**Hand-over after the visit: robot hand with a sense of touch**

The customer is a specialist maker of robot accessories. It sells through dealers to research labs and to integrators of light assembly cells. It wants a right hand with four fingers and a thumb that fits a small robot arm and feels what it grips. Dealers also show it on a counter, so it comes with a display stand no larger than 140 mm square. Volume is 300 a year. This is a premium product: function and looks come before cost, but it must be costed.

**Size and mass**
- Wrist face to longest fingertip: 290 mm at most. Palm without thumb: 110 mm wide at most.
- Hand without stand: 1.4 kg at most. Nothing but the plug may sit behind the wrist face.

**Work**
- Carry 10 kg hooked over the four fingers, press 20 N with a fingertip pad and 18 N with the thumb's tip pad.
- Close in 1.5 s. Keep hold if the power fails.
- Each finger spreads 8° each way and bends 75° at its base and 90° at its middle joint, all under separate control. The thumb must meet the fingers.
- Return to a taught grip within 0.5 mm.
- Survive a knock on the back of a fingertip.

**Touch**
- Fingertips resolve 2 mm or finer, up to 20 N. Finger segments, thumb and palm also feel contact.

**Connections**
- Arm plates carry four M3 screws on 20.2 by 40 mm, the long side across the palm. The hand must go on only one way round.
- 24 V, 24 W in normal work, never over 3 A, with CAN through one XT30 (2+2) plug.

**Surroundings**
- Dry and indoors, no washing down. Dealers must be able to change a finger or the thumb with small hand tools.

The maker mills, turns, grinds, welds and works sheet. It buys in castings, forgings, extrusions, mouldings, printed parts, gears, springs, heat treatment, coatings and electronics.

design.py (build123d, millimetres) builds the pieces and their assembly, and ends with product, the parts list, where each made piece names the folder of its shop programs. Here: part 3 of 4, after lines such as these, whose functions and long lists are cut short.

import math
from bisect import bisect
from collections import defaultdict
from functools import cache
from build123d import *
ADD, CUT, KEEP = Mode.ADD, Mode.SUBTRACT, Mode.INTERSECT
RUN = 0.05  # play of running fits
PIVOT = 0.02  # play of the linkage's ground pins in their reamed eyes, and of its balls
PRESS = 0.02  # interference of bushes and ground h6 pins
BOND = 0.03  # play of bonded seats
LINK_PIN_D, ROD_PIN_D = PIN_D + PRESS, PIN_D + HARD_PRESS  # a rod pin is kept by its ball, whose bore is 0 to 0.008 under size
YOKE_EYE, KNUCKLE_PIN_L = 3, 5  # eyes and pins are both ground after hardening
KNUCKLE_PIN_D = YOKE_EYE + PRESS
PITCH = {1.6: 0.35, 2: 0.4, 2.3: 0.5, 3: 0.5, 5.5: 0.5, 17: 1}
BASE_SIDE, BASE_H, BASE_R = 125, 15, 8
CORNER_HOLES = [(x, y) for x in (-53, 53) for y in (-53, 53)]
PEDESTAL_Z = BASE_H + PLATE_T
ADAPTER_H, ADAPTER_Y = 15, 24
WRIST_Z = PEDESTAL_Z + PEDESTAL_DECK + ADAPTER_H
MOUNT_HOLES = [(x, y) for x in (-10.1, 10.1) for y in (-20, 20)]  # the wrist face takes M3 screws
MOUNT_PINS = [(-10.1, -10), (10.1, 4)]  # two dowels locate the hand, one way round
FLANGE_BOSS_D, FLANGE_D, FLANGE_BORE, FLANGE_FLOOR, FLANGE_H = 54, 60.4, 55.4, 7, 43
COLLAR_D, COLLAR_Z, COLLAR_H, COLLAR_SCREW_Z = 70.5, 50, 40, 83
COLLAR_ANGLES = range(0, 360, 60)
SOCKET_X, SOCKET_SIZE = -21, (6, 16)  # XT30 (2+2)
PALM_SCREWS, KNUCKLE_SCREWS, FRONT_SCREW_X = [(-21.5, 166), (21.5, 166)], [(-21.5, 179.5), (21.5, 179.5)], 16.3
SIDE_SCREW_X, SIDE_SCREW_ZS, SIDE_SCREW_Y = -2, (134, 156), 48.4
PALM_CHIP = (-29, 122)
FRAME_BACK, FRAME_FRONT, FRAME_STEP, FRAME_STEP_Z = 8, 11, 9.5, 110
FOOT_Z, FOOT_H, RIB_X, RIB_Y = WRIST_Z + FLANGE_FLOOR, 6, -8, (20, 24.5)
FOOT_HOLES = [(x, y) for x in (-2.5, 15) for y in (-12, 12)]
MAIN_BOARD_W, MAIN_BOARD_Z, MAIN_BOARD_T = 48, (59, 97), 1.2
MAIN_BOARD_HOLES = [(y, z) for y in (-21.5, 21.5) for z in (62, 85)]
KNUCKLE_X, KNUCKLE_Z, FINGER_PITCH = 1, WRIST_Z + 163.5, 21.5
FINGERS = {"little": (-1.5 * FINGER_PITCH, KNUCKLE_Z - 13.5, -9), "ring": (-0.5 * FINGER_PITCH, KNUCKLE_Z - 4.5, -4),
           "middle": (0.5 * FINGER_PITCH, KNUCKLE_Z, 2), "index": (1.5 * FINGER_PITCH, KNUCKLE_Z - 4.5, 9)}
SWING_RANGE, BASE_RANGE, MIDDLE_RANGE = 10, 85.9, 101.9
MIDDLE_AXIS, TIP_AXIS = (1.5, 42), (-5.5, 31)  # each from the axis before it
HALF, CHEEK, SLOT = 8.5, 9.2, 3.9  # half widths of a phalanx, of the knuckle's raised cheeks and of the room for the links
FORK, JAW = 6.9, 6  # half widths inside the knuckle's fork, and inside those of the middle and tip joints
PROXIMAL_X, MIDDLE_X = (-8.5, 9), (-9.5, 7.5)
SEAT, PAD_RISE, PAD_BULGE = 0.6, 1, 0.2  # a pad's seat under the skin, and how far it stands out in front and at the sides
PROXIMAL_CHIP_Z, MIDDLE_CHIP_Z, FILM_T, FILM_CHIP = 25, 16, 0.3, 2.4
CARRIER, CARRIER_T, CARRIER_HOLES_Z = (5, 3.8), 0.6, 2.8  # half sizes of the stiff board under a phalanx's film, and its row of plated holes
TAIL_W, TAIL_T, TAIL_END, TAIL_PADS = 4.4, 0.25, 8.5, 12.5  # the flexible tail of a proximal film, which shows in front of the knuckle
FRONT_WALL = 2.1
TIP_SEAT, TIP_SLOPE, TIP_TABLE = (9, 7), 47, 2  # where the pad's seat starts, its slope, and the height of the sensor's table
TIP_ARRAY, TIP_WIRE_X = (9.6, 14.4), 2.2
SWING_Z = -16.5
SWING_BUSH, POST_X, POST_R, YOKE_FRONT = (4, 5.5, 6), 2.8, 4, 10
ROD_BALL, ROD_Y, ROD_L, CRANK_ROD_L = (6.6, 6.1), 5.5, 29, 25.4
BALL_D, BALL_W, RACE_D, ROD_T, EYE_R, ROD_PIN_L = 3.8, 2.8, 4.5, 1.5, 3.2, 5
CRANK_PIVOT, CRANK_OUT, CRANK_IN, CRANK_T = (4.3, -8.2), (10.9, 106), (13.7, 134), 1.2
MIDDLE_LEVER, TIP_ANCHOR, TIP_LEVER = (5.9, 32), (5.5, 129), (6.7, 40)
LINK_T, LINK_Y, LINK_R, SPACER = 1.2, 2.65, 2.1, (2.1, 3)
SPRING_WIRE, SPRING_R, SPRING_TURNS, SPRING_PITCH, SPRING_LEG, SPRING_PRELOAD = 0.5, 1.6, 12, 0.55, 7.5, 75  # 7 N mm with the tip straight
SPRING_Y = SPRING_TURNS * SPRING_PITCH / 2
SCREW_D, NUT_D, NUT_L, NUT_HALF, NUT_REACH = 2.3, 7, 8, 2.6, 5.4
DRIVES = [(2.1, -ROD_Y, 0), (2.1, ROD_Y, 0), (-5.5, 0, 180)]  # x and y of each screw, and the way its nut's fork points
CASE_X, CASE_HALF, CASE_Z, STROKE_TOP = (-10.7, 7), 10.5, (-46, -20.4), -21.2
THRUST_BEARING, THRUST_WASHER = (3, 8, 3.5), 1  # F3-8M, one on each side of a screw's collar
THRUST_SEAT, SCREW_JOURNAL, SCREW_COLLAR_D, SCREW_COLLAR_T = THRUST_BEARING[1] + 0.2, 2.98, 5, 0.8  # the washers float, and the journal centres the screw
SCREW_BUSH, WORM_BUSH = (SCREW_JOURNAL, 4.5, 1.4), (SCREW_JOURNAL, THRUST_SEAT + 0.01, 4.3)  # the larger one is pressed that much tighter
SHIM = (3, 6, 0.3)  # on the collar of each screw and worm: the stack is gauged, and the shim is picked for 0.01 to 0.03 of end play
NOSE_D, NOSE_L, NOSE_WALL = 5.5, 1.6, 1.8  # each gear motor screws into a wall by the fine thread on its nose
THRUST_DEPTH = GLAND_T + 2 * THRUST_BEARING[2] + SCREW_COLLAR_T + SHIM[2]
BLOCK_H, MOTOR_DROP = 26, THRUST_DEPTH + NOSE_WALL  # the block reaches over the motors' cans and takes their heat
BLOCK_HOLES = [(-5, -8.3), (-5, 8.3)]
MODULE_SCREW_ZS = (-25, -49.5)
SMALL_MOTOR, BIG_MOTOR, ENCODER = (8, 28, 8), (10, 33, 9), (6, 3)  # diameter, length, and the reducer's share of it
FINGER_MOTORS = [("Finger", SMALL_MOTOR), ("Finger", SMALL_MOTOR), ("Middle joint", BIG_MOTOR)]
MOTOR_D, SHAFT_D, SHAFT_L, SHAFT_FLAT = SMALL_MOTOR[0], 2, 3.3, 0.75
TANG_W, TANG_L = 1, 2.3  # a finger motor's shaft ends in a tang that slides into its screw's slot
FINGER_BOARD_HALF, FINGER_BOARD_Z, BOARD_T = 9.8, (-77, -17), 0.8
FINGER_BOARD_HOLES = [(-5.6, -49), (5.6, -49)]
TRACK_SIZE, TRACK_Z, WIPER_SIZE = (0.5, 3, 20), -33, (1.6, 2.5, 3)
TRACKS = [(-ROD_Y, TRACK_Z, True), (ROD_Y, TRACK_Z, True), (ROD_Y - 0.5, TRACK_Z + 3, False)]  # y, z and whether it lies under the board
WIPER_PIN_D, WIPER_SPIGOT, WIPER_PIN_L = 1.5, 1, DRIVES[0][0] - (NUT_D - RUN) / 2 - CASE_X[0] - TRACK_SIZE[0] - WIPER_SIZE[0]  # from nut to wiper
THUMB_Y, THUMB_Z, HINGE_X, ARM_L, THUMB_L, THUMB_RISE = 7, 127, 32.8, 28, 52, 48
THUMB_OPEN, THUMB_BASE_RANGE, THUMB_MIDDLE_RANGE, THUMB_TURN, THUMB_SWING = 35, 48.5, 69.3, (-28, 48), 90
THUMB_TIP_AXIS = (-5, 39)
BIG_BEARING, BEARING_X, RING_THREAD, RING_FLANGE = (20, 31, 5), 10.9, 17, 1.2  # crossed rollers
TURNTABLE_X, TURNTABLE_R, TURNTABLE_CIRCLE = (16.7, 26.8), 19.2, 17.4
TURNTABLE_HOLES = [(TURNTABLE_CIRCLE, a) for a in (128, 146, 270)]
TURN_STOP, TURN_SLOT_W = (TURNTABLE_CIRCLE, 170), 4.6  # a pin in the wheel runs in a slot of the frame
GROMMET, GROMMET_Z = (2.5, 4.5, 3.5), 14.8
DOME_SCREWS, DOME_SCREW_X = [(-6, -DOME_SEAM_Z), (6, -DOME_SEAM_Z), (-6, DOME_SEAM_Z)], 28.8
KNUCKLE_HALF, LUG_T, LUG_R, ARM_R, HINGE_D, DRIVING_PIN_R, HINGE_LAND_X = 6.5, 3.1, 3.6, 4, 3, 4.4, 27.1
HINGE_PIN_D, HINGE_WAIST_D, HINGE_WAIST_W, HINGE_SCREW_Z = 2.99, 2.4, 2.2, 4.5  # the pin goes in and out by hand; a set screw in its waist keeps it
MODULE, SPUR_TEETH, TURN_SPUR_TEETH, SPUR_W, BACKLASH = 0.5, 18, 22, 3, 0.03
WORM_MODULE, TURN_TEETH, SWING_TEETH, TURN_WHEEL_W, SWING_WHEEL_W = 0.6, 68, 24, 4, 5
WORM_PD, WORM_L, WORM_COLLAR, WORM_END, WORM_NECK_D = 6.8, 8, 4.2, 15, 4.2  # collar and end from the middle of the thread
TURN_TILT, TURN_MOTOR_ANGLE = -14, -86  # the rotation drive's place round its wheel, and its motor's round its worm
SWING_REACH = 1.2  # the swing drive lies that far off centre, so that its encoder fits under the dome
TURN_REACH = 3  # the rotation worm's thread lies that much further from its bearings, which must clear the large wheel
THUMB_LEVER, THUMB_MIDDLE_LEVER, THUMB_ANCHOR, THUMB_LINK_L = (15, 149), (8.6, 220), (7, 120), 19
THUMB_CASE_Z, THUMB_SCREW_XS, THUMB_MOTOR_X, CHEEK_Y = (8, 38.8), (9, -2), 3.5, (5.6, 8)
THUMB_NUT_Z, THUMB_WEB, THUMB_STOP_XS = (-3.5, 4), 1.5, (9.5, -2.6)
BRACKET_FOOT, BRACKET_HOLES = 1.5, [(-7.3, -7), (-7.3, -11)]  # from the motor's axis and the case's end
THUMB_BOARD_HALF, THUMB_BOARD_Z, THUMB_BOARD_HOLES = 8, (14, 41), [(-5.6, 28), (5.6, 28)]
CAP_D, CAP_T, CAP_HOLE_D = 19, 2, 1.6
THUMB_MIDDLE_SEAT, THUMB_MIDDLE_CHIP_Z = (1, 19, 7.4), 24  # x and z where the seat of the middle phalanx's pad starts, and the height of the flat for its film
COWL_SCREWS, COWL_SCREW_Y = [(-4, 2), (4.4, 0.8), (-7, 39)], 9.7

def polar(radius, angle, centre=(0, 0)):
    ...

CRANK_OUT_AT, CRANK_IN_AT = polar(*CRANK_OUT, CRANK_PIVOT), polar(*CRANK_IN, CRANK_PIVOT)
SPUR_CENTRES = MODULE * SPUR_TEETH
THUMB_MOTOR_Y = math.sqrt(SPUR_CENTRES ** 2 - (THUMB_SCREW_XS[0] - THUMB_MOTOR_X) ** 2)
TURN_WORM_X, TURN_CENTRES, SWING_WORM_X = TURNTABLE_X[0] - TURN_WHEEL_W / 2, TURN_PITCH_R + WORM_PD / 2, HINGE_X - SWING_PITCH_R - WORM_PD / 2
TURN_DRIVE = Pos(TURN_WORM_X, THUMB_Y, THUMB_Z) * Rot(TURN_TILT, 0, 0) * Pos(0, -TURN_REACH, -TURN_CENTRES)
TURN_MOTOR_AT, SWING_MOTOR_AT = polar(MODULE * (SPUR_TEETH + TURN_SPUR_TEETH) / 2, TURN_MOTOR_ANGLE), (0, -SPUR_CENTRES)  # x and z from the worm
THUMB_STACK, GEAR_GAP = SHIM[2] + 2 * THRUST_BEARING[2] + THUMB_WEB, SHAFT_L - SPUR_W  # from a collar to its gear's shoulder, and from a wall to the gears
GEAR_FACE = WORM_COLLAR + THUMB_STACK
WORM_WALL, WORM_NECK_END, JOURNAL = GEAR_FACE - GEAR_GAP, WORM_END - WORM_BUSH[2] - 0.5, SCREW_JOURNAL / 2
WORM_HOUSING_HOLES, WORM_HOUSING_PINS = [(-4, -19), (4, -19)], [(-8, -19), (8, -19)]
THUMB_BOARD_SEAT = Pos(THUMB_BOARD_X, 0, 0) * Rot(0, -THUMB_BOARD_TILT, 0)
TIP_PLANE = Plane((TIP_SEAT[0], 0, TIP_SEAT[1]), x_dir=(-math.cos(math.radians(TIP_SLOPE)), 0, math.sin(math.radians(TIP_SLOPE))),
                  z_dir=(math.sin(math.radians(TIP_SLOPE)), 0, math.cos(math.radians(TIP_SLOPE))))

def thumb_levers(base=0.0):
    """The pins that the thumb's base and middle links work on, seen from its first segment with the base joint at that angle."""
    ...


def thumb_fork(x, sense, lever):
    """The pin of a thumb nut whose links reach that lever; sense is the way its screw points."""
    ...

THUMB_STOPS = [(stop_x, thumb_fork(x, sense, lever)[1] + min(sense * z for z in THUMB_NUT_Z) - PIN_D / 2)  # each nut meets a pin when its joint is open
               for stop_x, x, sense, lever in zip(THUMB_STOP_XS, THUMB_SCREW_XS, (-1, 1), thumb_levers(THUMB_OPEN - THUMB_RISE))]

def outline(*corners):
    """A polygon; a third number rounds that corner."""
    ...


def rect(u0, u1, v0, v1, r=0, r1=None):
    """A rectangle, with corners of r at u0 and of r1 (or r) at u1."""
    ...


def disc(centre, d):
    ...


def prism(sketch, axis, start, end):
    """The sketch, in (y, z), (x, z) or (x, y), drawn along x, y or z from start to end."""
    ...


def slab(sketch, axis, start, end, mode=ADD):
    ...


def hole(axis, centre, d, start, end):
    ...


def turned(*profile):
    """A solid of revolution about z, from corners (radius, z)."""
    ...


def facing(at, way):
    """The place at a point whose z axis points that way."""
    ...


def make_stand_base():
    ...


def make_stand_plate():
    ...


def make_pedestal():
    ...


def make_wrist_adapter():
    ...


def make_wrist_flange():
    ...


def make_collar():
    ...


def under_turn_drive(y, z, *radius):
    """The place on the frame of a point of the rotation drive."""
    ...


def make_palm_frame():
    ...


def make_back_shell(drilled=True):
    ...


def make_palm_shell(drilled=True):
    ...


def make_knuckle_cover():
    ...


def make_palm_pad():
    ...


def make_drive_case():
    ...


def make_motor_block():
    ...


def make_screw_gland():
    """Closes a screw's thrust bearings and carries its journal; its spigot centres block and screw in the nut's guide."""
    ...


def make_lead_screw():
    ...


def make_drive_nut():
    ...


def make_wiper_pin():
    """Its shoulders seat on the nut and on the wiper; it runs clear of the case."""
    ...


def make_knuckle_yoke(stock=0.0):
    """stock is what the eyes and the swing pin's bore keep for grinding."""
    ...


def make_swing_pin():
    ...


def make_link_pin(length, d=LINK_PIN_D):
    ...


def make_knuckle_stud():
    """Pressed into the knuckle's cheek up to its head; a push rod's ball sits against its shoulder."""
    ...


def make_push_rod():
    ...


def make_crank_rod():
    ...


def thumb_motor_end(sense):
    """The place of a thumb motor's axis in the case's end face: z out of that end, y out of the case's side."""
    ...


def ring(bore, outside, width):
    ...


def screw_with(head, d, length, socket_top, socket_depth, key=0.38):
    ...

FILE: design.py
def make_cap_screw(d, length):
    r = {1.6: 1.5, 2: 1.9, 3: 2.75}[d]
    return screw_with([(d / 2, 0), (r, 0), (r, 0.9 * d), (r - 0.08 * d, d), (0, d)], d, length, d, 0.55 * d)


def make_flat_screw(d, length):
    return screw_with([(d / 2, -0.62 * d), (1.12 * d, 0), (0, 0)], d, length, 0, 0.44 * d)


def make_set_screw(d, length):
    return screw_with([(d / 2, 0), (0, 0)], d, length, 0, 0.5 * d, 0.22)


def make_wafer_screw():
    return screw_with([(1, 0), (3.2, 0), (3.2, 0.4), (2.6, 0.7), (0, 0.7)], 2, 4, 0.7, 0.6)


def make_motor(size, encoder=False):
    r, (_, length, reducer) = size[0] / 2, size
    with BuildPart() as motor:
        add(turned((0, -length), (r - 0.4, -length), (r, 0.4 - length), (r, -reducer - 0.3), (r - 0.2, -reducer - 0.15), (r, -reducer), (r, 0),
                   (NOSE_D / 2, 0), (NOSE_D / 2, NOSE_L), (0, NOSE_L)))
        if encoder:
            slab(disc((0, 0), ENCODER[0]), "z", -length - ENCODER[1], -length)
        hole("z", (0, 0), SHAFT_D + PRESS, -3, NOSE_L)
    return motor.part


def make_finger_motor_shaft():
    with BuildPart() as shaft:
        slab(disc((0, 0), SHAFT_D - BOND), "z", -3 + RUN, NOSE_WALL + TANG_L)
        for way in (-1, 1):
            slab(rect(-2, 2, way * TANG_W / 2, way * 2), "z", NOSE_WALL, NOSE_WALL + TANG_L, CUT)
    return shaft.part


def make_thumb_motor_shaft():
    end = NOSE_WALL + SHAFT_L
    with BuildPart() as shaft:
        slab(disc((0, 0), SHAFT_D - BOND), "z", -3 + RUN, end)
        slab(rect(SHAFT_FLAT, 2, -2, 2), "z", end - SPUR_W, end, CUT)
    return shaft.part


def make_shaft_washer():
    """A thrust bearing's turning washer with its ball cage."""
    bore, outside, width = THRUST_BEARING
    return ring(bore, outside - 0.2, width - THRUST_WASHER).translate((0, 0, THRUST_WASHER))


def make_ball(bore, d):
    with BuildPart() as ball:
        Sphere(d / 2)
        Box(d, d, BALL_W, mode=KEEP)
        hole("z", (0, 0), bore, -BALL_W, BALL_W)
    return ball.part


def make_ball_race(ball, d):
    with BuildPart() as race:
        Cylinder(d / 2, ROD_T)
        Sphere((ball + PIVOT) / 2, mode=CUT)
    return race.part


def make_track():
    with BuildPart() as track:
        Box(*TRACK_SIZE)
    return track.part


def make_wiper():
    with BuildPart() as wiper:
        Box(*WIPER_SIZE)
        hole("x", (0, 0), WIPER_SPIGOT + RUN, -0.2, 1)
    return wiper.part


def make_side_wiper():
    """Its holder reaches from the middle of the track to the side of the nut."""
    thick, wide, long = (size / 2 for size in WIPER_SIZE)
    with BuildPart() as wiper:
        Box(*WIPER_SIZE)
        slab(rect(-thick, thick - 0.2, NUT_HALF - TRACKS[2][0], -wide), "z", -long, long)
    return wiper.part


def make_phalanx_film():
    across, along = CARRIER
    with BuildPart() as film:
        slab(rect(-across, across, -along, along, 1.6), "x", -CARRIER_T, FILM_T)
        slab(rect(-2, 2, -1.5, 1.5, 0.5), "x", -FILM_CHIP, 0)
    return film.part


def make_film_tail():
    """It leaves the reader's side, and lies on the inside of the phalanx's front wall."""
    wall = PROXIMAL_X[1] - FRONT_WALL
    with BuildPart() as tail:
        slab(outline((-TAIL_W / 2, TAIL_END, 0.8), (TAIL_W / 2, TAIL_END, 0.8), (TAIL_W / 2, PROXIMAL_CHIP_Z - 1.5), (-TAIL_W / 2, PROXIMAL_CHIP_Z - 1.5)), "x", wall - TAIL_T, wall)
    return tail.part


def make_tip_film():
    across, along = TIP_ARRAY
    with BuildPart() as film:
        slab(disc((TIP_WIRE_X, 0), 2.7), "z", TIP_SEAT[1], 25)
        add(TIP_PLANE.location * prism(rect(-15, 35, -15, 15), "z", TIP_TABLE + FILM_T / 2, 20), mode=CUT)
        add(TIP_PLANE.location * prism(rect(2, 2 + along, -across / 2, across / 2, 1), "z", TIP_TABLE, TIP_TABLE + FILM_T))
    return film.part


def make_socket():
    across, along = (size / 2 for size in SOCKET_SIZE)
    with BuildPart() as socket:
        slab(rect(-across, across, -along, along, 2.1), "z", 0, FLANGE_FLOOR)
        slab(rect(-across - 1, across + 1, -along - 1, along + 1, 2), "z", FLANGE_FLOOR, FLANGE_FLOOR + 1.5)
        slab(rect(0.6 - across, across - 0.6, 0.6 - along, along - 0.6, 1.5), "z", 0, 6, CUT)
        for y, d in ((5, 2), (0, 2), (-3.6, 0.8), (-5.6, 0.8)):
            slab(disc((0, y), d), "z", 1, 6)
    return socket.part


# ---------------------------------------------------------------- how it goes together

X, Y, Z = Vector(1, 0, 0), Vector(0, 1, 0), Vector(0, 0, 1)
places, bodies = defaultdict(list), defaultdict(list, palm=[])
joins, joints, stops, springs, loops, couples, drives, harnesses = [], [], [], [], [], [], [], []


def put(piece, body, place=Location(), **held):
    """Adds a copy of a piece to a body, with the copies that it is pressed, glued or soldered to, and gives its name."""
    places[piece].append(place)
    name = f"{piece}-{len(places[piece])}"
    bodies[body].append(name)
    for how, others in held.items():
        joins.extend([name, other, how] for other in ([others] if isinstance(others, str) else others))
    return name


def copies(piece, shape):
    return [place * shape for place in places[piece]]


def spot(frame, x, y, z):
    return (frame * Pos(x, y, z)).position


def way_of(frame, way):
    return spot(frame, *way) - frame.position


def step(names, way=None, travel=30):
    return {"put": [names] if isinstance(names, str) else list(names), **({"from": way, "travel": travel} if way else {})}


def group(name, steps, way, travel=40):
    return [{"group": name, "steps": steps}, step("@" + name, way, travel)]


def joint(name, kind, on, moves, at, axis, span=None):
    joints.append({"name": name, "type": kind, "on": on, "moves": moves, "at": at, "axis": axis, **({"range": list(span)} if span else {})})


def pivot(name, on, moves, frame, at, span=None):
    joint(name, "hinge", on, moves, spot(frame, at[0], 0, at[1]), way_of(frame, Y), span)


def close_loop(first, second, frame, at):
    loops.append({"between": [first, second], "at": spot(frame, at[0], 0, at[1]), "axis": way_of(frame, Y)})


def drive(name, motor, rated, peak, speed, also=None):
    """rated is the torque at the rms current and peak at the bridge's limit; speed is the mean over the joint's range."""
    drives.append({"joint": name, "by": motor, "rated": rated, "peak": peak, "speed": speed, "brake": False, **({"with": also} if also else {})})


# Rails: 24 V, 3 A at most, from the wrist socket through a 3.5 A fuse and a shunt; the emergency stop lies in that outside feed, and the screws and worms hold without power.
#   Each finger's branch has a 1.5 A fuse on the main board, the thumb's and its root's have 1 A each.
#   3.3 V from a converter on each board, for its controller, potentiometers or encoders, and skin.
# Each of the 16 motors has a MAX22201 bridge, which reports its current and chops it at a limit that a resistor sets:
#   three on a finger board, two on the thumb board, two on the main board. All windings give 10.3 mN m/A and 22000 rpm on 24 V.
#   8 mm motors (64 ohm) are held to 0.12 A rms. At 16:1 a nut makes 11.5 mm/s and gives 73 N, or 200 N at the limit; at 20:1, 9.2 mm/s and a quarter more.
#   10 mm motors (27 ohm) are held to 0.27 A rms. At 12:1 a nut makes 15.3 mm/s and gives 124 N, or 337 N at the limit.
#   The controllers hold the inlet's current to 3 A, and cut a motor once its grip is set.
# A finger's three potentiometers sit on its board; each skin sensor reports over I2C to the nearest board, and no two kinds share an address.
# The thumb's four encoders share their motors' leads. Their counts are stored as the 24 V falls; if they are lost, the fingers open and the thumb
#   homes at low current on its four stops: middle, base, swing, then rotation.
# Soldered ends are potted in silicone against bending
MOTOR_AMPS, MIDDLE_AMPS, TURN_AMPS = 0.333, 0.735, 0.667  # the bridges' limits: 8 mm motors, a finger's middle joint, the thumb's rotation
SKIN_WIRES = [("+3V3", "red", 0.02), ("GND", "black", 0.02), ("SDA", "grey", 0.001), ("SCL", "brown", 0.001)]


def motor_wires(name, amps=MOTOR_AMPS):
    return [(f"{name}_P", "red", amps), (f"{name}_N", "black", amps), ("+3V3", "orange", 0.01), ("GND", "white", 0.01),
            (f"{name}_ENC_A", "green", 0.001), (f"{name}_ENC_B", "blue", 0.001)]


def bus_wires(branch, line, amps):
    """Two wires a pole share the current of all the digit's motors at their limits."""
    return [(f"VM>VM_{branch}", "red", amps / 2)] * 2 + [("GND", "white", amps / 2)] * 2 + [(f"DATA>DATA{line}", "yellow", 0.01)]


def end_on(copy, by, frame, at, out, pitch=0.7):
    return {"on": copy, "by": by, "at": spot(frame, *at), "out": way_of(frame, out), "row": way_of(frame, Y), "pitch": pitch}


def plug(card, number, **more):
    return {"board": card, "ref": f"J{number}", **more}


def dab(copy, frame, at, along):
    return {"by": "glue", "on": copy, "at": spot(frame, *at), "along": way_of(frame, along)}


def led(frame, *points):
    return [spot(frame, *point) for point in points]


def lead(name, after, first, way, last, size, wires, cover=None):
    """A harness without branches. Its way lists free lengths, points and holds in turn."""
    holds = {f"hold {k}": item for k, item in enumerate(way) if isinstance(item, dict)}
    run = ["a", *(f"hold {k}" if isinstance(item, dict) else item for k, item in enumerate(way)), "b"]
    harnesses.append({"name": name, "after": after, "ends": {"a": first, "b": last}, "holds": holds, "runs": [{"via": run, "cover": cover} if cover else run],
                      "wires": [[net, f"a.{k}", f"b.{k}", f"AWG{size} silicone {colour}", amps] for k, (net, colour, amps) in enumerate(wires, 1)]})

def wire_finger(name, fixed, frame, card, case, motors, films, tail):
    k, second, chip = list(FINGERS).index(name), frame * Pos(MIDDLE_AXIS[0], 0, MIDDLE_AXIS[1]), SEAT + FILM_CHIP
    rears, inward = [(x, y, CASE_Z[0] - MOTOR_DROP - size[1]) for (x, y, _), (_, size) in zip(DRIVES, FINGER_MOTORS)], -math.copysign(1, FINGERS[name][0])
    fitted, amps = f"@{name} board", (MOTOR_AMPS, MOTOR_AMPS, MIDDLE_AMPS)
    harnesses.append({
        "name": f"{name} motors", "after": fitted, "holds": {"fork": {"at": spot(fixed, -9.5, inward * 6.3, rears[0][2] - 2), "along": X}},
        "ends": {"plug": plug(card, 2), **{f"m{n}": end_on(motor[0], "lead", fixed, rear, -Z, 0.9) for n, (motor, rear) in enumerate(zip(motors, rears), 1)}},
        "runs": [["plug", 16 if inward > 0 else 10, "fork"], *(["fork", 14 if y * inward > 0 else 24, f"m{n}"] for n, (_, y, _) in enumerate(rears[:2], 1)),
                 ["fork", 18, *led(fixed, (-6, inward * 6.3, rears[2][2] - 1), (-5.5, inward * 3, rears[2][2] - 4.5)), "m3"]],
        "wires": [[net, f"plug.{2 * n - 2 + pole}", f"m{n}.{pole}", f"AWG{(32, 32, 30)[n - 1]} silicone {colour}", current]
                  for n in (1, 2, 3) for pole, (net, colour, current) in enumerate(motor_wires(f"M{n}", amps[n - 1])[:2], 1)]})
    lead(f"{name} bus", "Main board-1", plug(card, 1), [(24, 29, 34, 38)[k]], plug("Main board-1", 2 + k, keyed="by length"), 30, bus_wires(1 + k, 1 + k // 2, sum(amps)))
    lead(f"{name} proximal skin", fitted, plug(card, 3, out=X),
         [9.7, dab(case, fixed, (-4.2, -5.4, -15.2), Z), 48, *led(frame, (-7, -5.5, -3), (-4.8, -5.5, 9), (-6.2, -3, 15.5), (-2, 0, 16))],
         end_on(tail, "solder", frame, (PROXIMAL_X[1] - FRONT_WALL - TAIL_T, 0, TAIL_PADS), -X), 36, SKIN_WIRES, "sleeve")
    # The next sensor's lead comes up through plated holes in a film's carrier, and is soldered or unsoldered from outside with the pad off.
    lead(f"{name} middle skin", films[1], end_on(films[0], "solder", frame, (PROXIMAL_X[1] - SEAT - CARRIER_T, 0, PROXIMAL_CHIP_Z + CARRIER_HOLES_Z), -X),
         [45, *led(second, (-5, 0, -9), (-2.6, 0, 0.5), (0, 0, 5), (-2, 0, 11))],
         end_on(films[1], "lead", second, (MIDDLE_X[1] - chip, 0, MIDDLE_CHIP_Z - 0.9), -X), 36, SKIN_WIRES, "sleeve")
    lead(f"{name} tip skin", films[1], end_on(films[1], "solder", second, (MIDDLE_X[1] - SEAT - CARRIER_T, 0, MIDDLE_CHIP_Z + CARRIER_HOLES_Z), -X),
         [27, *led(second, (-3, 0, 22), (-2.8, 0, 31))],
         tip_lead(films[2], second, TIP_AXIS), 36, SKIN_WIRES, "sleeve")


def tip_lead(film, frame, axis):
    return end_on(film, "lead", frame, (axis[0] + TIP_WIRE_X, 0, axis[1] + TIP_SEAT[1]), -Z)


def wire_thumb(frame, card, case, table, grommet, motors, films):
    root, second, main, r = Pos(0, THUMB_Y, THUMB_Z), frame * Pos(0, 0, THUMB_L), "Main board-1", ENCODER[0] / 2
    small, big = (NOSE_WALL + size[1] + ENCODER[1] / 2 for size in (SMALL_MOTOR, BIG_MOTOR))  # from a gear wall to the side of the encoder, where the leads leave
    turn, swing, base, middle = (motor[0] for motor in motors)
    (x, y), under = polar(r, 45, (THUMB_MOTOR_X, THUMB_MOTOR_Y)), way_of(frame * THUMB_BOARD_SEAT, -X)
    lead("thumb rotation motor", main, end_on(turn, "lead", TURN_DRIVE, (TURN_MOTOR_AT[0], big - WORM_WALL, TURN_MOTOR_AT[1] - r), -Z, 0.5) | {"row": X},
         [40, *led(Pos(), (15, 15, 77), (11, 10, 72))], plug(main, 8, keyed="by length"), 32, motor_wires("M2", TURN_AMPS))
    lead("thumb swing motor", main, end_on(swing, "lead", root, (SWING_WORM_X, small - WORM_WALL - SWING_REACH, r - SPUR_CENTRES), Z, 0.5) | {"row": X},
         [20.4, *led(root, (22, 17.4, 0), (22, 16.2, 5.3)), dab(table, root, (21.5, 8, 6.3), Y), 55, *led(root, (16.5, 2.5, 4.2), (8, 0.5, -4.8), (0, -3, -15))],
         plug(main, 7, keyed="by length", fitted_in_place=True), 32, motor_wires("M1"))
    lead("thumb base motor", card, end_on(base, "lead", frame, (x, y, THUMB_CASE_Z[1] - small), X + Y * 0.5, 0.45) | {"row": way_of(frame, Z)},
         [36, *led(frame, (9.5, 10.3, 12), (10, 10, 28), (12.5, 8.8, 33.5))], plug(card, 2, out=under), 34, motor_wires("M1"))
    lead("thumb middle motor", card, end_on(middle, "lead", frame, (x, -y, THUMB_CASE_Z[0] + small), X - Y * 0.5, 0.45) | {"row": way_of(frame, Z)},
         [14, *led(frame, (11, -9.6, 36.5))], plug(card, 3, out=under), 34, motor_wires("M2"))
    flat = THUMB_MIDDLE_SEAT[2]
    lead("thumb middle skin", films[0], plug(card, 5, out=under),
         [15.5, *led(frame, (10, -7.5, 40.8)), dab(middle, frame, (3, -6, 41.7), Y - X), 44.5, *led(frame, (0.8, -2, 43), (1.5, 0, 46.5), (3.3, 0, 52), (0.5, 0, 65), (-1.5, 0, 71))],
         end_on(films[0], "lead", second, (flat - FILM_CHIP, 0, THUMB_MIDDLE_CHIP_Z - 0.9), -X), 36, SKIN_WIRES, "sleeve")
    lead("thumb tip skin", films[0], end_on(films[0], "solder", second, (flat - CARRIER_T, 0, THUMB_MIDDLE_CHIP_Z + CARRIER_HOLES_Z), -X),
         [27, *led(second, (-2.5, 0, 30), (-2.3, 0, 39))],
         tip_lead(films[1], second, THUMB_TIP_AXIS), 36, SKIN_WIRES, "sleeve")
    lead("thumb bus", "Hinge pin-1", plug(card, 1, out=under),
         [12.5, dab(case, frame, (13.2, 6.5, 10), Z), 48, *led(root, (46, -6, 19), (38, -3.5, 20)), {"by": grommet, "at": spot(root, TURNTABLE_X[1] - GROMMET[2] / 2, 0, GROMMET_Z), "along": X},
          64, *led(root, (20, -0.8, 10), (16.5, -1.2, 3.5), (8, -2, -4.3), (2, 2, -14))], plug(main, 6, keyed="by length"), 32, bus_wires(5, 3, 2 * MOTOR_AMPS), "white sleeve")


def pin(d, length, body, frame, at, kind="Hardened pin", **held):
    return put(f"{kind} {d}x{length}", body, frame * facing((at[0], -length / 2, at[1]), Y), **held)


def link_pin(length, body, frame, at, y=0, **held):
    return put(f"Link pin {length:.0f}", body, frame * facing((at[0], y - length / 2, at[1]), Y), **held)


def rod_pin(body, frame, at, **held):
    return put("Rod pin", body, frame * facing((at[0], -ROD_PIN_L / 2, at[1]), Y), **held)


def link_pair(piece, body, frame, start, end):
    way = (end[0] - start[0], 0, end[1] - start[1])
    return [put(piece, body, frame * Plane((start[0], side * (LINK_Y + LINK_T / 2), start[1]), way, Y).location) for side in (-1, 1)]


def link_spacer(body, frame, at):
    return put("Link spacer", body, frame * facing((at[0], -LINK_Y, at[1]), Y))


def bush_pair(piece, body, frame, at, half, seat):
    """The steps that press a bush into each side of a piece, flush with y = half."""
    return [step(put(piece, body, frame * facing((at[0], side * half, at[1]), Y * side), press=seat), way_of(frame, Y) * side, 10) for side in (-1, 1)]


def thrust_bearing(screw, z, way, fixed, turning):
    """A bearing on a screw's axis, its housing washer's back at z and its balls that way from there."""
    place = screw * facing((0, 0, z), Z * way)
    return [put("Thrust bearing housing washer", fixed, place), put("Thrust bearing shaft washer", turning, place)]


def thrust_stack(foot, fixed, turning, shaft, housing):
    """The steps that set a shaft, its collar's underside at foot, in a bushed web between two thrust bearings."""
    along, width, web = way_of(foot, Z), THRUST_BEARING[2], THRUST_BEARING[2] - THUMB_STACK
    bush = put("Screw bush", fixed, foot * facing((0, 0, web + (THUMB_WEB - SCREW_BUSH[2]) / 2), -Z), press=housing)
    return [step(bush, -along, 40), step(thrust_bearing(foot, -SHIM[2] - width, 1, fixed, turning), along, 65), step(put("Shim", turning, foot * Pos(0, 0, -SHIM[2])), along, 65),
            step(shaft, along, 70), step(thrust_bearing(foot, web, -1, fixed, turning), -along, 40)]


def gear_motor(kind, place, fixed, turning, **held):
    return [put(f"{kind} gear motor", fixed, place), put(f"{kind} gear motor shaft", turning, place, **held)]


def pinion_motor(kind, place, fixed, turning):
    """A thumb motor behind the wall at that place, and its pinion, with a gap between teeth on +x."""
    place *= Rot(0, 0, 180 / SPUR_TEETH)
    pinion = put("Motor pinion", turning, place * Pos(0, 0, GEAR_GAP))
    return gear_motor(kind, place * Pos(0, 0, -NOSE_WALL), fixed, turning, glue=pinion), pinion


def build_finger_drives(name, frame, levels):
    """Three screw drives on one block, which slides up into their case with the nuts at those levels."""
    case, block = put("Drive case", "palm", frame), put("Motor block", "palm", frame * Pos(0, 0, CASE_Z[0]))
    steps, nuts, motors, width = [step(block)], [], [], THRUST_BEARING[2]
    for k, ((x, y, turn), (kind, _), level) in enumerate(zip(DRIVES, FINGER_MOTORS, levels), 1):
        spindle, slider = f"{name} screw {k}", f"{name} nut {k}"
        foot = frame * Pos(x, y, CASE_Z[0] - THRUST_DEPTH + width)
        screw = put("Lead screw", spindle, foot)
        motors.append(gear_motor(kind, frame * Pos(x, y, CASE_Z[0] - MOTOR_DROP), "palm", spindle))
        nuts.append(put("Drive nut", slider, frame * Pos(x, y, level) * Rot(0, 0, turn)))
        steps += [step(thrust_bearing(foot, -width, 1, "palm", spindle), Z), step(screw, Z), step(put("Shim", spindle, foot * Pos(0, 0, SCREW_COLLAR_T)), Z, 35),
                  step(thrust_bearing(foot, SCREW_COLLAR_T + SHIM[2] + width, -1, "palm", spindle), Z, 35),
                  step(put("Screw gland", "palm", frame * Pos(x, y, CASE_Z[0])), Z, 35), step(nuts[-1], Z), step(motors[-1], -Z)]
        joint(spindle, "hinge", "palm", spindle, foot.position, Z)
        joint(slider, "slide", "palm", slider, spot(frame, x, y, level - NUT_L / 2), Z)
        couples.append({"follows": spindle, "drive": slider, "ratio": -360 / PITCH[SCREW_D], "between": [screw, nuts[-1]]})
    screws = [put("Cap screw M2x10", "palm", frame * facing((x, y, CASE_Z[0] - 6), -Z)) for x, y in BLOCK_HOLES]
    return case, nuts, motors, [*group(f"{name} drives", steps, -Z), step(screws, -Z, 45)]


def build_push_rod(piece, body, low, high, low_body, high_body, across, top):
    """A rod with a spherical bearing in each eye: its balls, and the steps that build it."""
    along = (high - low).normalized()
    place = Plane(low, along, Y - along * along.Y).location
    rod = put(piece, body, place)
    balls, steps = [], [step(rod)]
    for kind, run, at, carrier in (("Rod bearing", 0, facing(low, Y), low_body), (top, (high - low).length, facing(high, across), high_body)):
        balls.append(put(f"{kind} ball", carrier, at))
        steps.append(step([put(f"{kind} race", body, place * Pos(run, 0, 0), glue=rod), balls[-1]], way_of(place, Z), 10))
    joint(body, "ball", low_body, body, low, along)
    loops.append({"between": [body, high_body], "type": "ball", "at": high, "axis": Y})
    return balls, steps


def build_tip(name, frame, phalanx, before, axis, anchor, links, end=1):
    """The tip on a middle phalanx with its spring and its coupling links, which go in from that end: the film, and the steps that pin and dress it."""
    middle, tip, coupler, lever = f"{name} middle phalanx", f"{name} tip", f"{name} tip link", polar(*TIP_LEVER, axis)
    place, along, across = frame * Pos(axis[0], 0, axis[1]), way_of(frame, Z), way_of(frame, Y)
    body, pair = put("Fingertip", tip, place), link_pair(links, coupler, frame, anchor, lever)
    film = put("Tip tactile array", tip, place, glue=body)
    pad = put("Tip pad", tip, place, glue=body)  # all pads and films lie on peelable transfer tape
    pins = [link_pin(15.8, tip, frame, at, press=body) for at in (axis, lever)]
    spring = put("Tip spring", middle, place)
    springs.append({"copy": spring, "from": [middle, spot(place, -SPRING_R, -SPRING_Y, -SPRING_LEG)], "to": [tip, spot(place, -SPRING_R, SPRING_Y, SPRING_LEG)]})
    pivot(tip, middle, tip, frame, axis)
    pivot(coupler, before, coupler, frame, anchor)
    close_loop(coupler, tip, frame, lever)
    return film, [*bush_pair("Tip bush", middle, frame, axis, JAW - RUN, phalanx), step(pair, along * end, 45), step([link_spacer(coupler, frame, at) for at in (anchor, lever)], along, 45),
                  step(spring, along), step(body, along), step(pins, across), step(film, along), step(pad, way_of(frame, TIP_PLANE.z_dir))]


def build_finger(name, y, z, spread):
    """One finger with its three drives and its board, as a module that is screwed to the frame."""
    fixed = Pos(KNUCKLE_X, y, z)
    frame = fixed * Pos(0, 0, SWING_Z) * Rot(-spread, 0, 0) * Pos(0, 0, -SWING_Z)
    second = frame * Pos(MIDDLE_AXIS[0], 0, MIDDLE_AXIS[1])
    along, across = way_of(frame, Z), way_of(frame, Y)
    knuckle, proximal, middle, crank, coupler = (f"{name} {part}" for part in ("knuckle", "proximal phalanx", "middle phalanx", "bell crank", "middle link"))
    highs = [spot(frame, ROD_BALL[0], side * ROD_Y, ROD_BALL[1]) for side in (-1, 1)] + [spot(frame, CRANK_IN_AT[0], 0, CRANK_IN_AT[1])]
    forks = [spot(fixed, *polar(NUT_REACH, turn, at), 0) for *at, turn in DRIVES]
    lows = [Vector(f.X, f.Y, h.Z - math.sqrt(run ** 2 - (h.X - f.X) ** 2 - (h.Y - f.Y) ** 2)) for f, h, run in zip(forks, highs, (ROD_L, ROD_L, CRANK_ROD_L))]
    case, nuts, motors, steps = build_finger_drives(name, fixed, [low.Z - z for low in lows])
    rods = [build_push_rod(piece, f"{name} rod {k + 1}", lows[k], highs[k], f"{name} nut {k + 1}", top, across, kind)
            for k, (piece, top, kind) in enumerate([("Push rod", proximal, "Knuckle bearing")] * 2 + [("Crank rod", crank, "Rod bearing")])]

    yoke, first, phalanx = put("Knuckle yoke", knuckle, frame), put("Proximal phalanx", proximal, frame), put("Middle phalanx", middle, second)
    plates = [put("Bell crank", crank, frame * Plane((CRANK_PIVOT[0], side * (BALL_W + CRANK_T) / 2, CRANK_PIVOT[1]), X, -Y).location) for side in (-1, 1)]
    lever, anchor = polar(*MIDDLE_LEVER, MIDDLE_AXIS), polar(*TIP_ANCHOR)
    links = link_pair("Middle link", coupler, frame, CRANK_OUT_AT, lever)
    tip_film, tip_steps = build_tip(name, second, phalanx, proximal, TIP_AXIS, anchor, "Tip link")
    studs = [step(put("Knuckle stud", proximal, frame * facing((ROD_BALL[0], side * CHEEK, ROD_BALL[1]), Y * side), press=[first, balls[1]]), across * side)
             for side, (balls, _) in zip((-1, 1), rods)]
    tail = put("Proximal film tail", proximal, frame, glue=first)
    films = [put("Proximal tactile film", proximal, frame * Pos(PROXIMAL_X[1] - SEAT, 0, PROXIMAL_CHIP_Z), glue=first),
             put("Middle tactile film", middle, second * Pos(MIDDLE_X[1] - SEAT, 0, MIDDLE_CHIP_Z), glue=phalanx)]
    pads = [put("Proximal pad", proximal, frame, glue=first), put("Middle pad", middle, second, glue=phalanx)]
    spacer = put("Crank spacer", crank, frame * facing((CRANK_OUT_AT[0], -BALL_W / 2, CRANK_OUT_AT[1]), Y))  # backs the stack while its pin is pressed
    linkage = [step(plates), *group(f"{name} rod 3", rods[2][1], -X), step(rod_pin(crank, frame, CRANK_IN_AT, press=plates + rods[2][0][1:]), across),
               step(spacer, along), step(links, along), step(link_pin(8, coupler, frame, CRANK_OUT_AT, press=links), across)]
    post, slant = fixed * facing((POST_X - SWING_BUSH[2], 0, SWING_Z), X), way_of(frame, -Z.rotate(Axis.Y, 21))
    # The knuckle's pins are pressed while the yoke is empty: a steel block between its cheeks backs them and stops the pins. The crank's links are threaded in after.
    digit = [step(put("Swing bush", "palm", post, press=case), X), step(yoke, Z), step(put("Swing pin", knuckle, post * Pos(0, 0, -RUN), press=yoke), -X),
             *group(proximal, [step(first), *bush_pair("Base bush", proximal, frame, (0, 0), CHEEK, first)], along),
             *(step(put("Knuckle pin", knuckle, frame * facing((0, side * (CHEEK - KNUCKLE_PIN_L), 0), Y * side), press=yoke), across * side) for side in (-1, 1)),
             {"group": crank, "steps": linkage},
             {"put": ["@" + crank], "turn": {"at": spot(frame, 4.8, 0, 37), "axis": across, "angle": 14}, "path": [slant * 32, X * 1.2, slant * 30]},
             step(link_pin(6, crank, frame, CRANK_PIVOT, press=plates), across),
             *group(f"{name} rod 1", rods[0][1], X), *group(f"{name} rod 2", rods[1][1], X), *studs, step(link_spacer(coupler, frame, lever), X),
             *group(middle, [step(phalanx), *bush_pair("Middle bush", middle, second, (0, 0), JAW - RUN, phalanx), *tip_steps], along),
             step([link_pin(11.8, middle, frame, lever, press=phalanx), pin(2.5, 16, proximal, frame, MIDDLE_AXIS, press=first),
                   link_pin(15.8, proximal, second, anchor, press=first)], across),
             step([films[0], tail], X), step(films[1], X), step(pads, X)]

    steps = [step(case), *digit, *steps]
    for k, side in enumerate((-1, 1, 1)):
        steps.append(step(rod_pin(f"{name} nut {k + 1}", Pos(lows[k]), (0, 0), press=[nuts[k], rods[k][0][0]]), Y * side))

    back, thick, wiper = CASE_X[0], TRACK_SIZE[0], WIPER_SIZE[0]
    card = put("Finger board", "palm", fixed * Plane((back, 0, 0), -Y, -X).location)
    tracks = [put("Potentiometer track", "palm", fixed * Pos(back + thick / 2 if under else back - BOARD_T - thick / 2, *at), solder=card) for *at, under in TRACKS]
    for k in (0, 1):
        at = fixed * Pos(back + thick, DRIVES[k][1], lows[k].Z - z - NUT_L / 2)
        arm = put("Wiper pin", f"{name} nut {k + 1}", at * facing((wiper, 0, 0), X), glue=nuts[k])
        steps += [step(arm, -X), step(put("Potentiometer wiper", f"{name} nut {k + 1}", at * Pos(wiper / 2, 0, 0), glue=arm), -X)]
    steps += group(f"{name} board", [step(card), step(tracks[:2], X), step(tracks[2], -X)], -X)
    steps += [step([put("Cap screw M1.6x4", "palm", fixed * facing((back - BOARD_T, *at), -X)) for at in FINGER_BOARD_HOLES], -X),
              step(put("Potentiometer side wiper", f"{name} nut 3", fixed * Pos(back - BOARD_T - thick - wiper / 2, TRACKS[2][0], lows[2].Z - z - 1), glue=nuts[2]), -X)]

    # The fingers swing through their whole range together; the controller keeps neighbours apart.
    joint(f"{name} swing", "hinge", "palm", knuckle, spot(fixed, 0, 0, SWING_Z), -X, (-SWING_RANGE - spread, SWING_RANGE - spread))
    pivot(f"{name} base", knuckle, proximal, frame, (0, 0), (0, BASE_RANGE))
    pivot(f"{name} middle", proximal, middle, frame, MIDDLE_AXIS, (0, MIDDLE_RANGE))
    pivot(crank, knuckle, crank, frame, CRANK_PIVOT)
    pivot(coupler, crank, coupler, frame, CRANK_OUT_AT)
    close_loop(coupler, middle, frame, lever)
    axes = [f"{name} {axis}" for axis in ("swing", "base", "middle")]
    for entry in joints:
        if entry["name"] in axes:  # the controller holds the finger's other two axes
            entry["after"] = {other: 0 for other in axes if other != entry["name"]}
    drive(f"{name} swing", motors[0], 0.7, 1.9, 113, f"{name} base")
    drive(f"{name} base", motors[1], 0.9, 2.5, 74, f"{name} swing")
    drive(f"{name} middle", motors[2], 0.46, 1.24, 114)  # on the shortest lever, 3.7 at the end of the fist, where 20 N at the tip ask 1.1
    wire_finger(name, fixed, frame, card, case, motors, [*films, tip_film], tail)
    screws = [put("Cap screw M2x6", "palm", facing((FRAME_FRONT, y, z + drop), X)) for drop in MODULE_SCREW_ZS]
    return group(f"{name} finger", steps, -X, 60) + [step(screws, X)]


def build_worm_drive(name, frame, body, housing, wheel, ratio, kinds, motor_at, teeth=SPUR_TEETH, reach=0, phase=0):
    """A gear motor that turns a worm through a spur pair. The worm lies along the frame's y, its groove at the phase angle from x toward z."""
    spindle, rotor, along, beside = f"{name} worm", f"{name} motor", way_of(frame, Y), Vector(motor_at[0], 0, motor_at[1])
    axis, face = frame * Plane((0, 0, 0), X.rotate(Axis.Y, -phase), Y).location, beside - Y * WORM_WALL
    worm = put(kinds[0], spindle, axis)
    driven = put(kinds[1], spindle, frame * Plane(Y * -GEAR_FACE, beside, -Y).location, press=worm)
    motor, driver = pinion_motor(name.capitalize(), frame * Plane(face, -beside, -Y).location, body, rotor)
    joint(spindle, "hinge", body, spindle, frame.position, along)
    joint(rotor, "hinge", body, rotor, spot(frame, *face), along)
    couples.extend([{"follows": spindle, "drive": name, "ratio": ratio, "between": [worm, wheel]},
                    {"follows": rotor, "drive": spindle, "ratio": -teeth / SPUR_TEETH, "between": [driver, driven]}])
    # The gear is pressed up to its shoulder while an anvil backs the worm's far end.
    return motor, [step(housing), *thrust_stack(axis * Pos(0, 0, -WORM_COLLAR), body, spindle, worm, housing),
                   step(put("Worm bush", body, axis * Pos(0, 0, reach + WORM_END), press=housing), along), step(driven, -along), step(motor, along, 45), step(driver, -along)]


def build_thumb_drive(name, frame, case, x, sense, lever, lever_body, stop, opened):
    """A screw drive in the thumb's first segment; sense is the way its screw points. Its links reach the lever, and its nut meets the stop with the joint opened."""
    spindle, rotor, slider, coupler, segment = f"{name} screw", f"{name} motor", f"{name} nut", f"{name} link", "thumb first segment"
    along, across = way_of(frame, Z) * sense, way_of(frame, Y)
    end, fork, seat = THUMB_CASE_Z[sense < 0], thumb_fork(x, sense, lever), frame * thumb_motor_end(sense)
    foot = frame * facing((x, 0, end + sense * (THUMB_STACK - GEAR_GAP)), Z * sense)
    face, between = thumb_motor_end(sense).position, Vector(x - THUMB_MOTOR_X, sense * THUMB_MOTOR_Y, 0)
    screw, bracket = put("Thumb lead screw", spindle, foot), put("Thumb motor bracket", segment, seat)
    nut = put("Thumb nut", slider, frame * Plane((x, 0, fork[1]), X * -sense, Z * sense).location)
    driven = put("Spur gear", spindle, frame * Plane(face + between - Z * sense * (GEAR_GAP + SPUR_W), -between, Z * sense).location, press=screw)
    motor, driver = pinion_motor(name.capitalize(), frame * Plane(face, between, Z * -sense).location, segment, rotor)
    screws = [put("Cap screw M1.6x4", segment, seat * facing((u, CHEEK_Y[1] - THUMB_MOTOR_Y + BRACKET_FOOT, z), Y)) for u, z in BRACKET_HOLES]
    links, stop_pin = link_pair("Thumb link", coupler, frame, fork, lever), link_pin(6, segment, frame, stop, CHEEK_Y[1] - 3, press=case)
    joint(spindle, "hinge", segment, spindle, spot(foot, 0, 0, -THUMB_STACK / 2), along)
    joint(rotor, "hinge", segment, rotor, spot(frame, *face), along)
    joint(slider, "slide", segment, slider, spot(frame, x, 0, fork[1]), along)
    pivot(coupler, slider, coupler, frame, fork)
    close_loop(coupler, lever_body, frame, lever)
    stops.append({"joint": name, "at": opened, "between": [nut, stop_pin]})
    couples.extend([{"follows": spindle, "drive": slider, "ratio": -360 / PITCH[SCREW_D], "between": [screw, nut]},
                    {"follows": rotor, "drive": spindle, "ratio": -1, "between": [driver, driven]}])
    return motor, links, link_pin(8, coupler, frame, fork, press=links), [
        *thrust_stack(foot, segment, spindle, screw, case), *group(rotor, [step(bracket), step(motor, along), step(driver, -along)], across * -sense),
        step(screws, across * -sense), step(driven, -along, 25), step(nut, along, 60), step(stop_pin, across)]


def build_thumb(palm_frame):
    """The thumb on its turntable, with four drives and its board."""
    centre, hinge = Vector(0, THUMB_Y, THUMB_Z), Pos(HINGE_X, THUMB_Y, THUMB_Z)
    run, rise = polar(1, THUMB_RISE)
    frame = Plane((HINGE_X + ARM_L, THUMB_Y, THUMB_Z), (-rise, 0, run), (run, 0, rise)).location
    second, along, across, pad_side = frame * Pos(0, 0, THUMB_L), way_of(frame, Z), way_of(frame, Y), way_of(frame, X)
    base, swinging, segment, middle = "thumb turntable", "thumb arm", "thumb first segment", "thumb middle phalanx"

    seat = Plane(centre + X * BEARING_X, Y, X).location
    wheel = put("Rotation worm wheel", base, seat)
    rings = [put("Crossed roller bearing outer ring", base, seat, glue=wheel), put("Crossed roller bearing inner ring", "palm", seat, glue=palm_frame)]
    stop_pin = put("Link pin 8", base, seat * Pos(*polar(*TURN_STOP), -2.5), press=wheel)
    housing, table = put("Worm housing", "palm", TURN_DRIVE), put("Thumb turntable", base, Pos(centre))
    arm, swing_wheel = put("Thumb arm", swinging, hinge), put("Swing worm wheel", swinging, hinge)
    turn_motor, turn_steps = build_worm_drive("thumb rotation", TURN_DRIVE, "palm", housing, wheel, -TURN_TEETH, ("Rotation worm", "Rotation gear"), TURN_MOTOR_AT,
                                              TURN_SPUR_TEETH, TURN_REACH, 90 - TURN_TILT * TURN_TEETH)
    swing_motor, swing_steps = build_worm_drive("thumb swing", Pos(centre + X * SWING_WORM_X - Y * SWING_REACH), base, table, swing_wheel, SWING_TEETH, ("Worm", "Spur gear"), SWING_MOTOR_AT,
                                                reach=SWING_REACH)
    root = [*group("rotation wheel", [step(wheel), step(stop_pin, X), step(rings, X)], X), step(put("Bearing nut", "palm", seat * Pos(0, 0, BIG_BEARING[2])), X),
            {"group": "rotation drive", "steps": turn_steps}, {"put": ["@rotation drive"], "path": [way_of(TURN_DRIVE, Z) * -2, X * 40]},
            step([put("Pin 3x4", "palm", facing((FRAME_STEP - 2.3, *under_turn_drive(*at)), X), press=palm_frame) for at in WORM_HOUSING_PINS], X),
            step([put("Cap screw M2x6", "palm", facing((FRAME_STEP + 3, *under_turn_drive(*at)), X)) for at in WORM_HOUSING_HOLES], X),
            *group(base, swing_steps + bush_pair("Base bush", base, hinge * Rot(90, 0, 0), (0, 0), KNUCKLE_HALF + LUG_T, table), X),
            step([put("Cap screw M2x10", base, facing((TURNTABLE_X[0] + 6, *polar(*at, (THUMB_Y, THUMB_Z))), X)) for at in TURNTABLE_HOLES], X)]

    case, phalanx = put("Thumb case", segment, frame), put("Thumb phalanx", middle, second)
    (base_lever, middle_lever), opened = thumb_levers(), THUMB_OPEN - THUMB_RISE
    base_motor, base_links, base_pin, base_steps = build_thumb_drive("thumb base", frame, case, THUMB_SCREW_XS[0], -1, base_lever, swinging, THUMB_STOPS[0], opened)
    middle_motor, middle_links, middle_pin, middle_steps = build_thumb_drive("thumb middle", frame, case, THUMB_SCREW_XS[1], 1, middle_lever, middle, THUMB_STOPS[1], 0)
    tip_film, tip_steps = build_tip("thumb", second, phalanx, segment, THUMB_TIP_AXIS, polar(*THUMB_ANCHOR), "Thumb tip link", -1)
    deck = frame * THUMB_BOARD_SEAT
    card = put("Thumb board", segment, deck * Plane((0, 0, 0), Y, X).location)
    middle_film = put("Middle tactile film", middle, second * Pos(THUMB_MIDDLE_SEAT[2], 0, THUMB_MIDDLE_CHIP_Z), glue=phalanx)
    tip_steps += [step(middle_links, -pad_side), step(link_spacer("thumb middle link", frame, middle_lever), -pad_side),
                  step(link_pin(10.8, middle, frame, middle_lever, press=phalanx), across)]
    digit = [step(case), *base_steps, step(base_links, pad_side), step(base_pin, across), *middle_steps,
             *group(middle, [step(phalanx), *bush_pair("Thumb bush", middle, second, (0, 0), CHEEK_Y[0] - RUN, phalanx), *tip_steps], along),
             step([put("Thumb pivot", segment, second * facing((0, 0, 0), Y), press=case), middle_pin,
                   link_pin(15.8, segment, second, polar(*THUMB_ANCHOR), press=case)], across),
             *group(swinging, [step(arm), *bush_pair("Base bush", swinging, frame, (0, 0), CHEEK_Y[0] - RUN, arm), step(swing_wheel, -X),
                               step(put("Link pin 11", swinging, hinge * Pos(DRIVING_PIN_R, 0, -5.4), press=[arm, swing_wheel]), Z)], -X),
             step([pin(3, 16, segment, frame, (0, 0), press=case), link_pin(8, swinging, frame, base_lever, press=arm)], across),
             step(card, pad_side), step([put("Cap screw M1.6x4", segment, deck * facing((BOARD_T, *at), X)) for at in THUMB_BOARD_HOLES], way_of(deck, X)),
             step(middle_film, pad_side), step(put("Thumb middle pad", middle, second, glue=phalanx), pad_side)]
    for side in (-1, 1):
        digit += [step(put("Pivot cap", segment, second * Plane((0, side * CHEEK_Y[1], 0), X.rotate(Axis.Y, -THUMB_ANCHOR[1]), Y * side).location), across * side),
                  step(put("Knuckle screw", segment, second * facing((0, side * (CHEEK_Y[1] + CAP_T - 1), 0), Y * side)), across * side)]
    grommet = put("Grommet", base, facing(centre + X * TURNTABLE_X[1] + Z * GROMMET_Z, -X), press=table)
    outer = [step(grommet, X), step(put("Thumb dome", base, Pos(centre)), X),
             step([put("Flat screw M2x5", base, facing(centre + (DOME_SCREW_X, *at), X)) for at in DOME_SCREWS], X), *group("thumb", digit, X),
             step(put("Hinge pin", swinging, hinge), Z, 30), step(put("Set screw M2x3", swinging, hinge * facing((0, HINGE_WAIST_D / 2 + 3, HINGE_SCREW_Z), Y)), Y)]
    cowls = [put("Thumb cowl left", segment, frame), put("Thumb cowl right", segment, frame)]
    for cowl, side in zip(cowls, (1, -1)):
        outer += [step(cowl, across * side),
                  step([put("Flat screw M2x4", segment, frame * facing((x, side * COWL_SCREW_Y, z), Y * side)) for x, z in COWL_SCREWS], across * side)]
    film = put("Thumb tactile film", segment, frame, glue=cowls)
    outer += [step(film, pad_side), step(put("Thumb pad", segment, frame, glue=cowls), pad_side)]

    # Turned toward the fingers, the thumb lies on the palm pad from about 80 degrees of swing; the controller stops it there.
    joint("thumb rotation", "hinge", "palm", base, seat.position, X, THUMB_TURN)
    joint("thumb swing", "hinge", base, swinging, hinge.position, Z, (0, THUMB_SWING))
    pivot("thumb base", swinging, segment, frame, (0, 0), (opened, opened + THUMB_BASE_RANGE))
    pivot("thumb middle", segment, middle, second, (0, 0), (0, THUMB_MIDDLE_RANGE))
    stops.extend([*({"joint": "thumb rotation", "at": angle, "between": [stop_pin, palm_frame]} for angle in THUMB_TURN), {"joint": "thumb swing", "at": 0, "between": [arm, table]}])
    drive("thumb rotation", turn_motor, 0.85, 2.15, 112)
    drive("thumb swing", swing_motor, 0.26, 0.72, 188)
    drive("thumb base", base_motor, 0.9, 2.5, 41)
    drive("thumb middle", middle_motor, 0.54, 1.51, 62)
    wire_thumb(frame, card, case, table, grommet, (turn_motor, swing_motor, base_motor, middle_motor), [middle_film, tip_film])
    return root, outer

def build_hand():
    """Places every copy, and gives the order of assembly."""
    frame = put("Palm frame", "palm")
    thumb_root, thumb = build_thumb(frame)
    order = [step(frame)]
    for name, place in FINGERS.items():
        order += build_finger(name, *place)
    flange = put("Wrist flange", "palm", Pos(0, 0, WRIST_Z))
    order += [*thumb_root, step(put("Main board", "palm", Plane((RIB_X, 0, 0), -Y, -X).location), -X),
              step([put("Cap screw M2x5", "palm", facing((RIB_X - MAIN_BOARD_T, *at), -X)) for at in MAIN_BOARD_HOLES], -X)]
    socket = put("Wrist socket", "palm", Pos(SOCKET_X, 0, WRIST_Z), glue=flange)
    lead("inlet", "Hinge pin-1", plug("Main board-1", 1), [70, *led(Pos(), (-13, 1.5, 85), (-17.5, 1.5, 92), (-22.5, 1, 85), (-21, 0, 62))],
         end_on(socket, "solder", Pos(SOCKET_X, 0, WRIST_Z), (0, 0, FLANGE_FLOOR + 1.5), Z, 3.4), 24,
         [("CAN_L", "green", 0.05), ("CAN_H", "yellow", 0.05), ("GND", "black", 3), ("+24V", "red", 3)])
    fronts = [put("Palm shell", "palm"), put("Knuckle cover", "palm")]
    film = put("Palm tactile film", "palm", glue=fronts)
    lead("palm skin", film, end_on(film, "lead", Pos(), (21, *PALM_CHIP), -X), [80, *led(Pos(), (15, -29, 116), (12.5, -28, 100), (11.5, -26.6, 92), (12, -21, 85), (14, -13, 76))], plug("Main board-1", 9), 32, SKIN_WIRES)
    order += [step(fronts[0], X, 60), step(fronts[1], X, 60),
              step([put("Flat screw M2x8", "palm", facing((FRONT_SCREW_X, *at), X)) for at in PALM_SCREWS + KNUCKLE_SCREWS], X),
              step(film, X), step(put("Palm pad", "palm", glue=fronts), X), *thumb, *group("wrist", [step(flange), step(socket, Z, 50)], -Z, 50),
              step([put("Flat screw M3x12", "palm", facing((x, y, WRIST_Z + 0.2), -Z)) for x, y in FOOT_HOLES], -Z), step(put("Back shell", "palm"), -X, 60),
              step([put("Flat screw M2x5", "palm", facing((SIDE_SCREW_X, SIDE_SCREW_Y, z), Y)) for z in SIDE_SCREW_ZS], Y),
              step(put("Collar", "palm", Pos(0, 0, COLLAR_Z)), -Z, 50)]
    for angle in COLLAR_ANGLES:
        out = Vector(*polar(1, angle))
        order.append(step(put("Flat screw M2x8", "palm", facing(out * (COLLAR_D / 2 - 0.2) + Z * COLLAR_SCREW_Z, out)), out))
    adapter = put("Wrist adapter", "palm", Pos(0, 0, WRIST_Z - ADAPTER_H))
    stand = [step(put("Stand base", "palm")), step(put("Stand plate", "palm", Pos(0, 0, BASE_H)), Z),
             step([put("Cap screw M3x8", "palm", Pos(x, y, BASE_H + 2)) for x, y in CORNER_HOLES], Z),
             step(put("Pedestal", "palm", Pos(0, 0, PEDESTAL_Z)), Z), step(adapter, Z),
             step([put("Pin 3x8", "palm", Pos(x, y, WRIST_Z - 5), press=adapter) for x, y in MOUNT_PINS], Z)]
    return order + group("stand", stand, -Z) + [step([put("Cap screw M3x40", "palm", facing((x, y, 10), -Z)) for x, y in MOUNT_HOLES], -Z, 60)]


AL6, AL7, STEEL, WIRE, BRONZE = "aluminium 6061-T6", "aluminium 7075-T6", "stainless steel 303", "stainless steel 304", "phosphor bronze"
HARD, STRIP, CAST = "stainless steel 420", "spring steel", "aluminium A356"
SATIN, SILVER, RUBBER = "satin aluminium", "silver paint", "#22262c rubber"
SMALL_UNIT = "coreless gear motor 8 x 28, 24 V, 22000 rpm, 3.9 mN m at stall, winding for 125 C, threaded nose, two-stage planetary reducer "
BIG_UNIT = "coreless gear motor 10 x 33, 24 V, 22000 rpm, 9.2 mN m at stall, winding for 125 C, threaded nose, two-stage planetary reducer "
COUNTING = ", with a magnetic encoder 3 long"
GEAR_MOTORS = {"Finger": (SMALL_UNIT + "16:1", 7.5), "Middle joint": (BIG_UNIT + "12:1", 14), "Thumb rotation": (BIG_UNIT + "12:1" + COUNTING, 14.3),
               "Thumb swing": (SMALL_UNIT + "28:1" + COUNTING, 7.8), "Thumb base": (SMALL_UNIT + "16:1" + COUNTING, 7.8), "Thumb middle": (SMALL_UNIT + "20:1" + COUNTING, 7.8)}
PROXIMAL_FILM = "piezoresistive tactile film 10 x 7.6 on a 0.6 carrier board with a flexible tail, I2C reader strapped to address 0x29, 3.3 V"
ROD_BEARING, STUD_BEARING = "miniature spherical plain bearing 2 x 4.5 x 2.8", "miniature spherical plain bearing 2.5 x 5 x 2.8"
ROOT_BEARING, SCREW_BEARING = "slim crossed roller bearing 20 x 31 x 5, 1.29 kN static", "miniature thrust ball bearing F3-8M, 3 x 8 x 3.5, 0.59 kN static"
# Medium thread lock goes on the bearing nut and on every screw but those of the acrylic stand plate, and a weak one on the motors' noses.
# Lead screws, thrust bearings, gears, bushes, eyes and balls get lithium grease with MoS2; the worm pairs are run in under rising load.
# The bought pins are m6, a few microns over the size drawn
STANDARDS = {"Pin ": "ISO2338 ", "Cap screw ": "ISO4762 ", "Flat screw ": "ISO10642 ", "Set screw ": "ISO4026 "}


def made(material, finish, *names):
    return {name: {"folder": name.lower().replace(" ", "_"), "material": material, "finish": finish} for name in names}


def bought(what, material, finish, grams, **more):
    return {"bought": what, "material": material, "finish": finish, "grams": grams, **more}


def thread(male, d, start, end):
    return {"male": male, "d": d, "pitch": PITCH[d], "from": start, "to": end}


def pose(seconds, thumb, fingers, spread=1.0):
    move = dict(zip(("thumb rotation", "thumb swing", "thumb base", "thumb middle"), thumb))
    for (name, (_, _, drawn)), (base, middle) in zip(FINGERS.items(), fingers):
        move |= {f"{name} swing": (spread - 1) * drawn, f"{name} base": base, f"{name} middle": middle}
    return {"move": move, "seconds": seconds}


if __name__ == "__main__":
    order = build_hand()
    assembly = Compound(children=[
        *copies("Stand base", make_stand_base()),  # Stand base
        *copies("Stand plate", make_stand_plate()),  # Stand plate
        *copies("Pedestal", make_pedestal()),  # Pedestal
        *copies("Wrist adapter", make_wrist_adapter()),  # Wrist adapter
        *copies("Wrist flange", make_wrist_flange()),  # Wrist flange
        *copies("Collar", make_collar()),  # Collar
        *copies("Palm frame", make_palm_frame()),  # Palm frame
        *copies("Back shell", make_back_shell()),  # Back shell
        *copies("Palm shell", make_palm_shell()),  # Palm shell
        *copies("Knuckle cover", make_knuckle_cover()),  # Knuckle cover
        *copies("Palm pad", make_palm_pad()),  # Palm pad
        *copies("Drive case", make_drive_case()),  # Drive case
        *copies("Motor block", make_motor_block()),  # Motor block
        *copies("Lead screw", make_lead_screw()),  # Lead screw
        *copies("Screw gland", make_screw_gland()),  # Screw gland
        *copies("Drive nut", make_drive_nut()),  # Drive nut
        *copies("Wiper pin", make_wiper_pin()),  # Wiper pin
        *copies("Knuckle yoke", make_knuckle_yoke()),  # Knuckle yoke
        *copies("Push rod", make_push_rod()),  # Push rod
        *copies("Crank rod", make_crank_rod()),  # Crank rod
        *copies("Swing pin", make_swing_pin()),  # Swing pin
        *copies("Link pin 6", make_link_pin(6)),  # Link pin 6
        *copies("Link pin 8", make_link_pin(8)),  # Link pin 8
        *copies("Link pin 11", make_link_pin(10.8)),  # Link pin 11
        *copies("Link pin 12", make_link_pin(11.8)),  # Link pin 12
        *copies("Link pin 16", make_link_pin(15.8)),  # Link pin 16
        *copies("Rod pin", make_link_pin(ROD_PIN_L, ROD_PIN_D)),  # Rod pin
        *copies("Knuckle pin", make_link_pin(KNUCKLE_PIN_L, KNUCKLE_PIN_D)),  # Knuckle pin
        *copies("Knuckle stud", make_knuckle_stud()),  # Knuckle stud
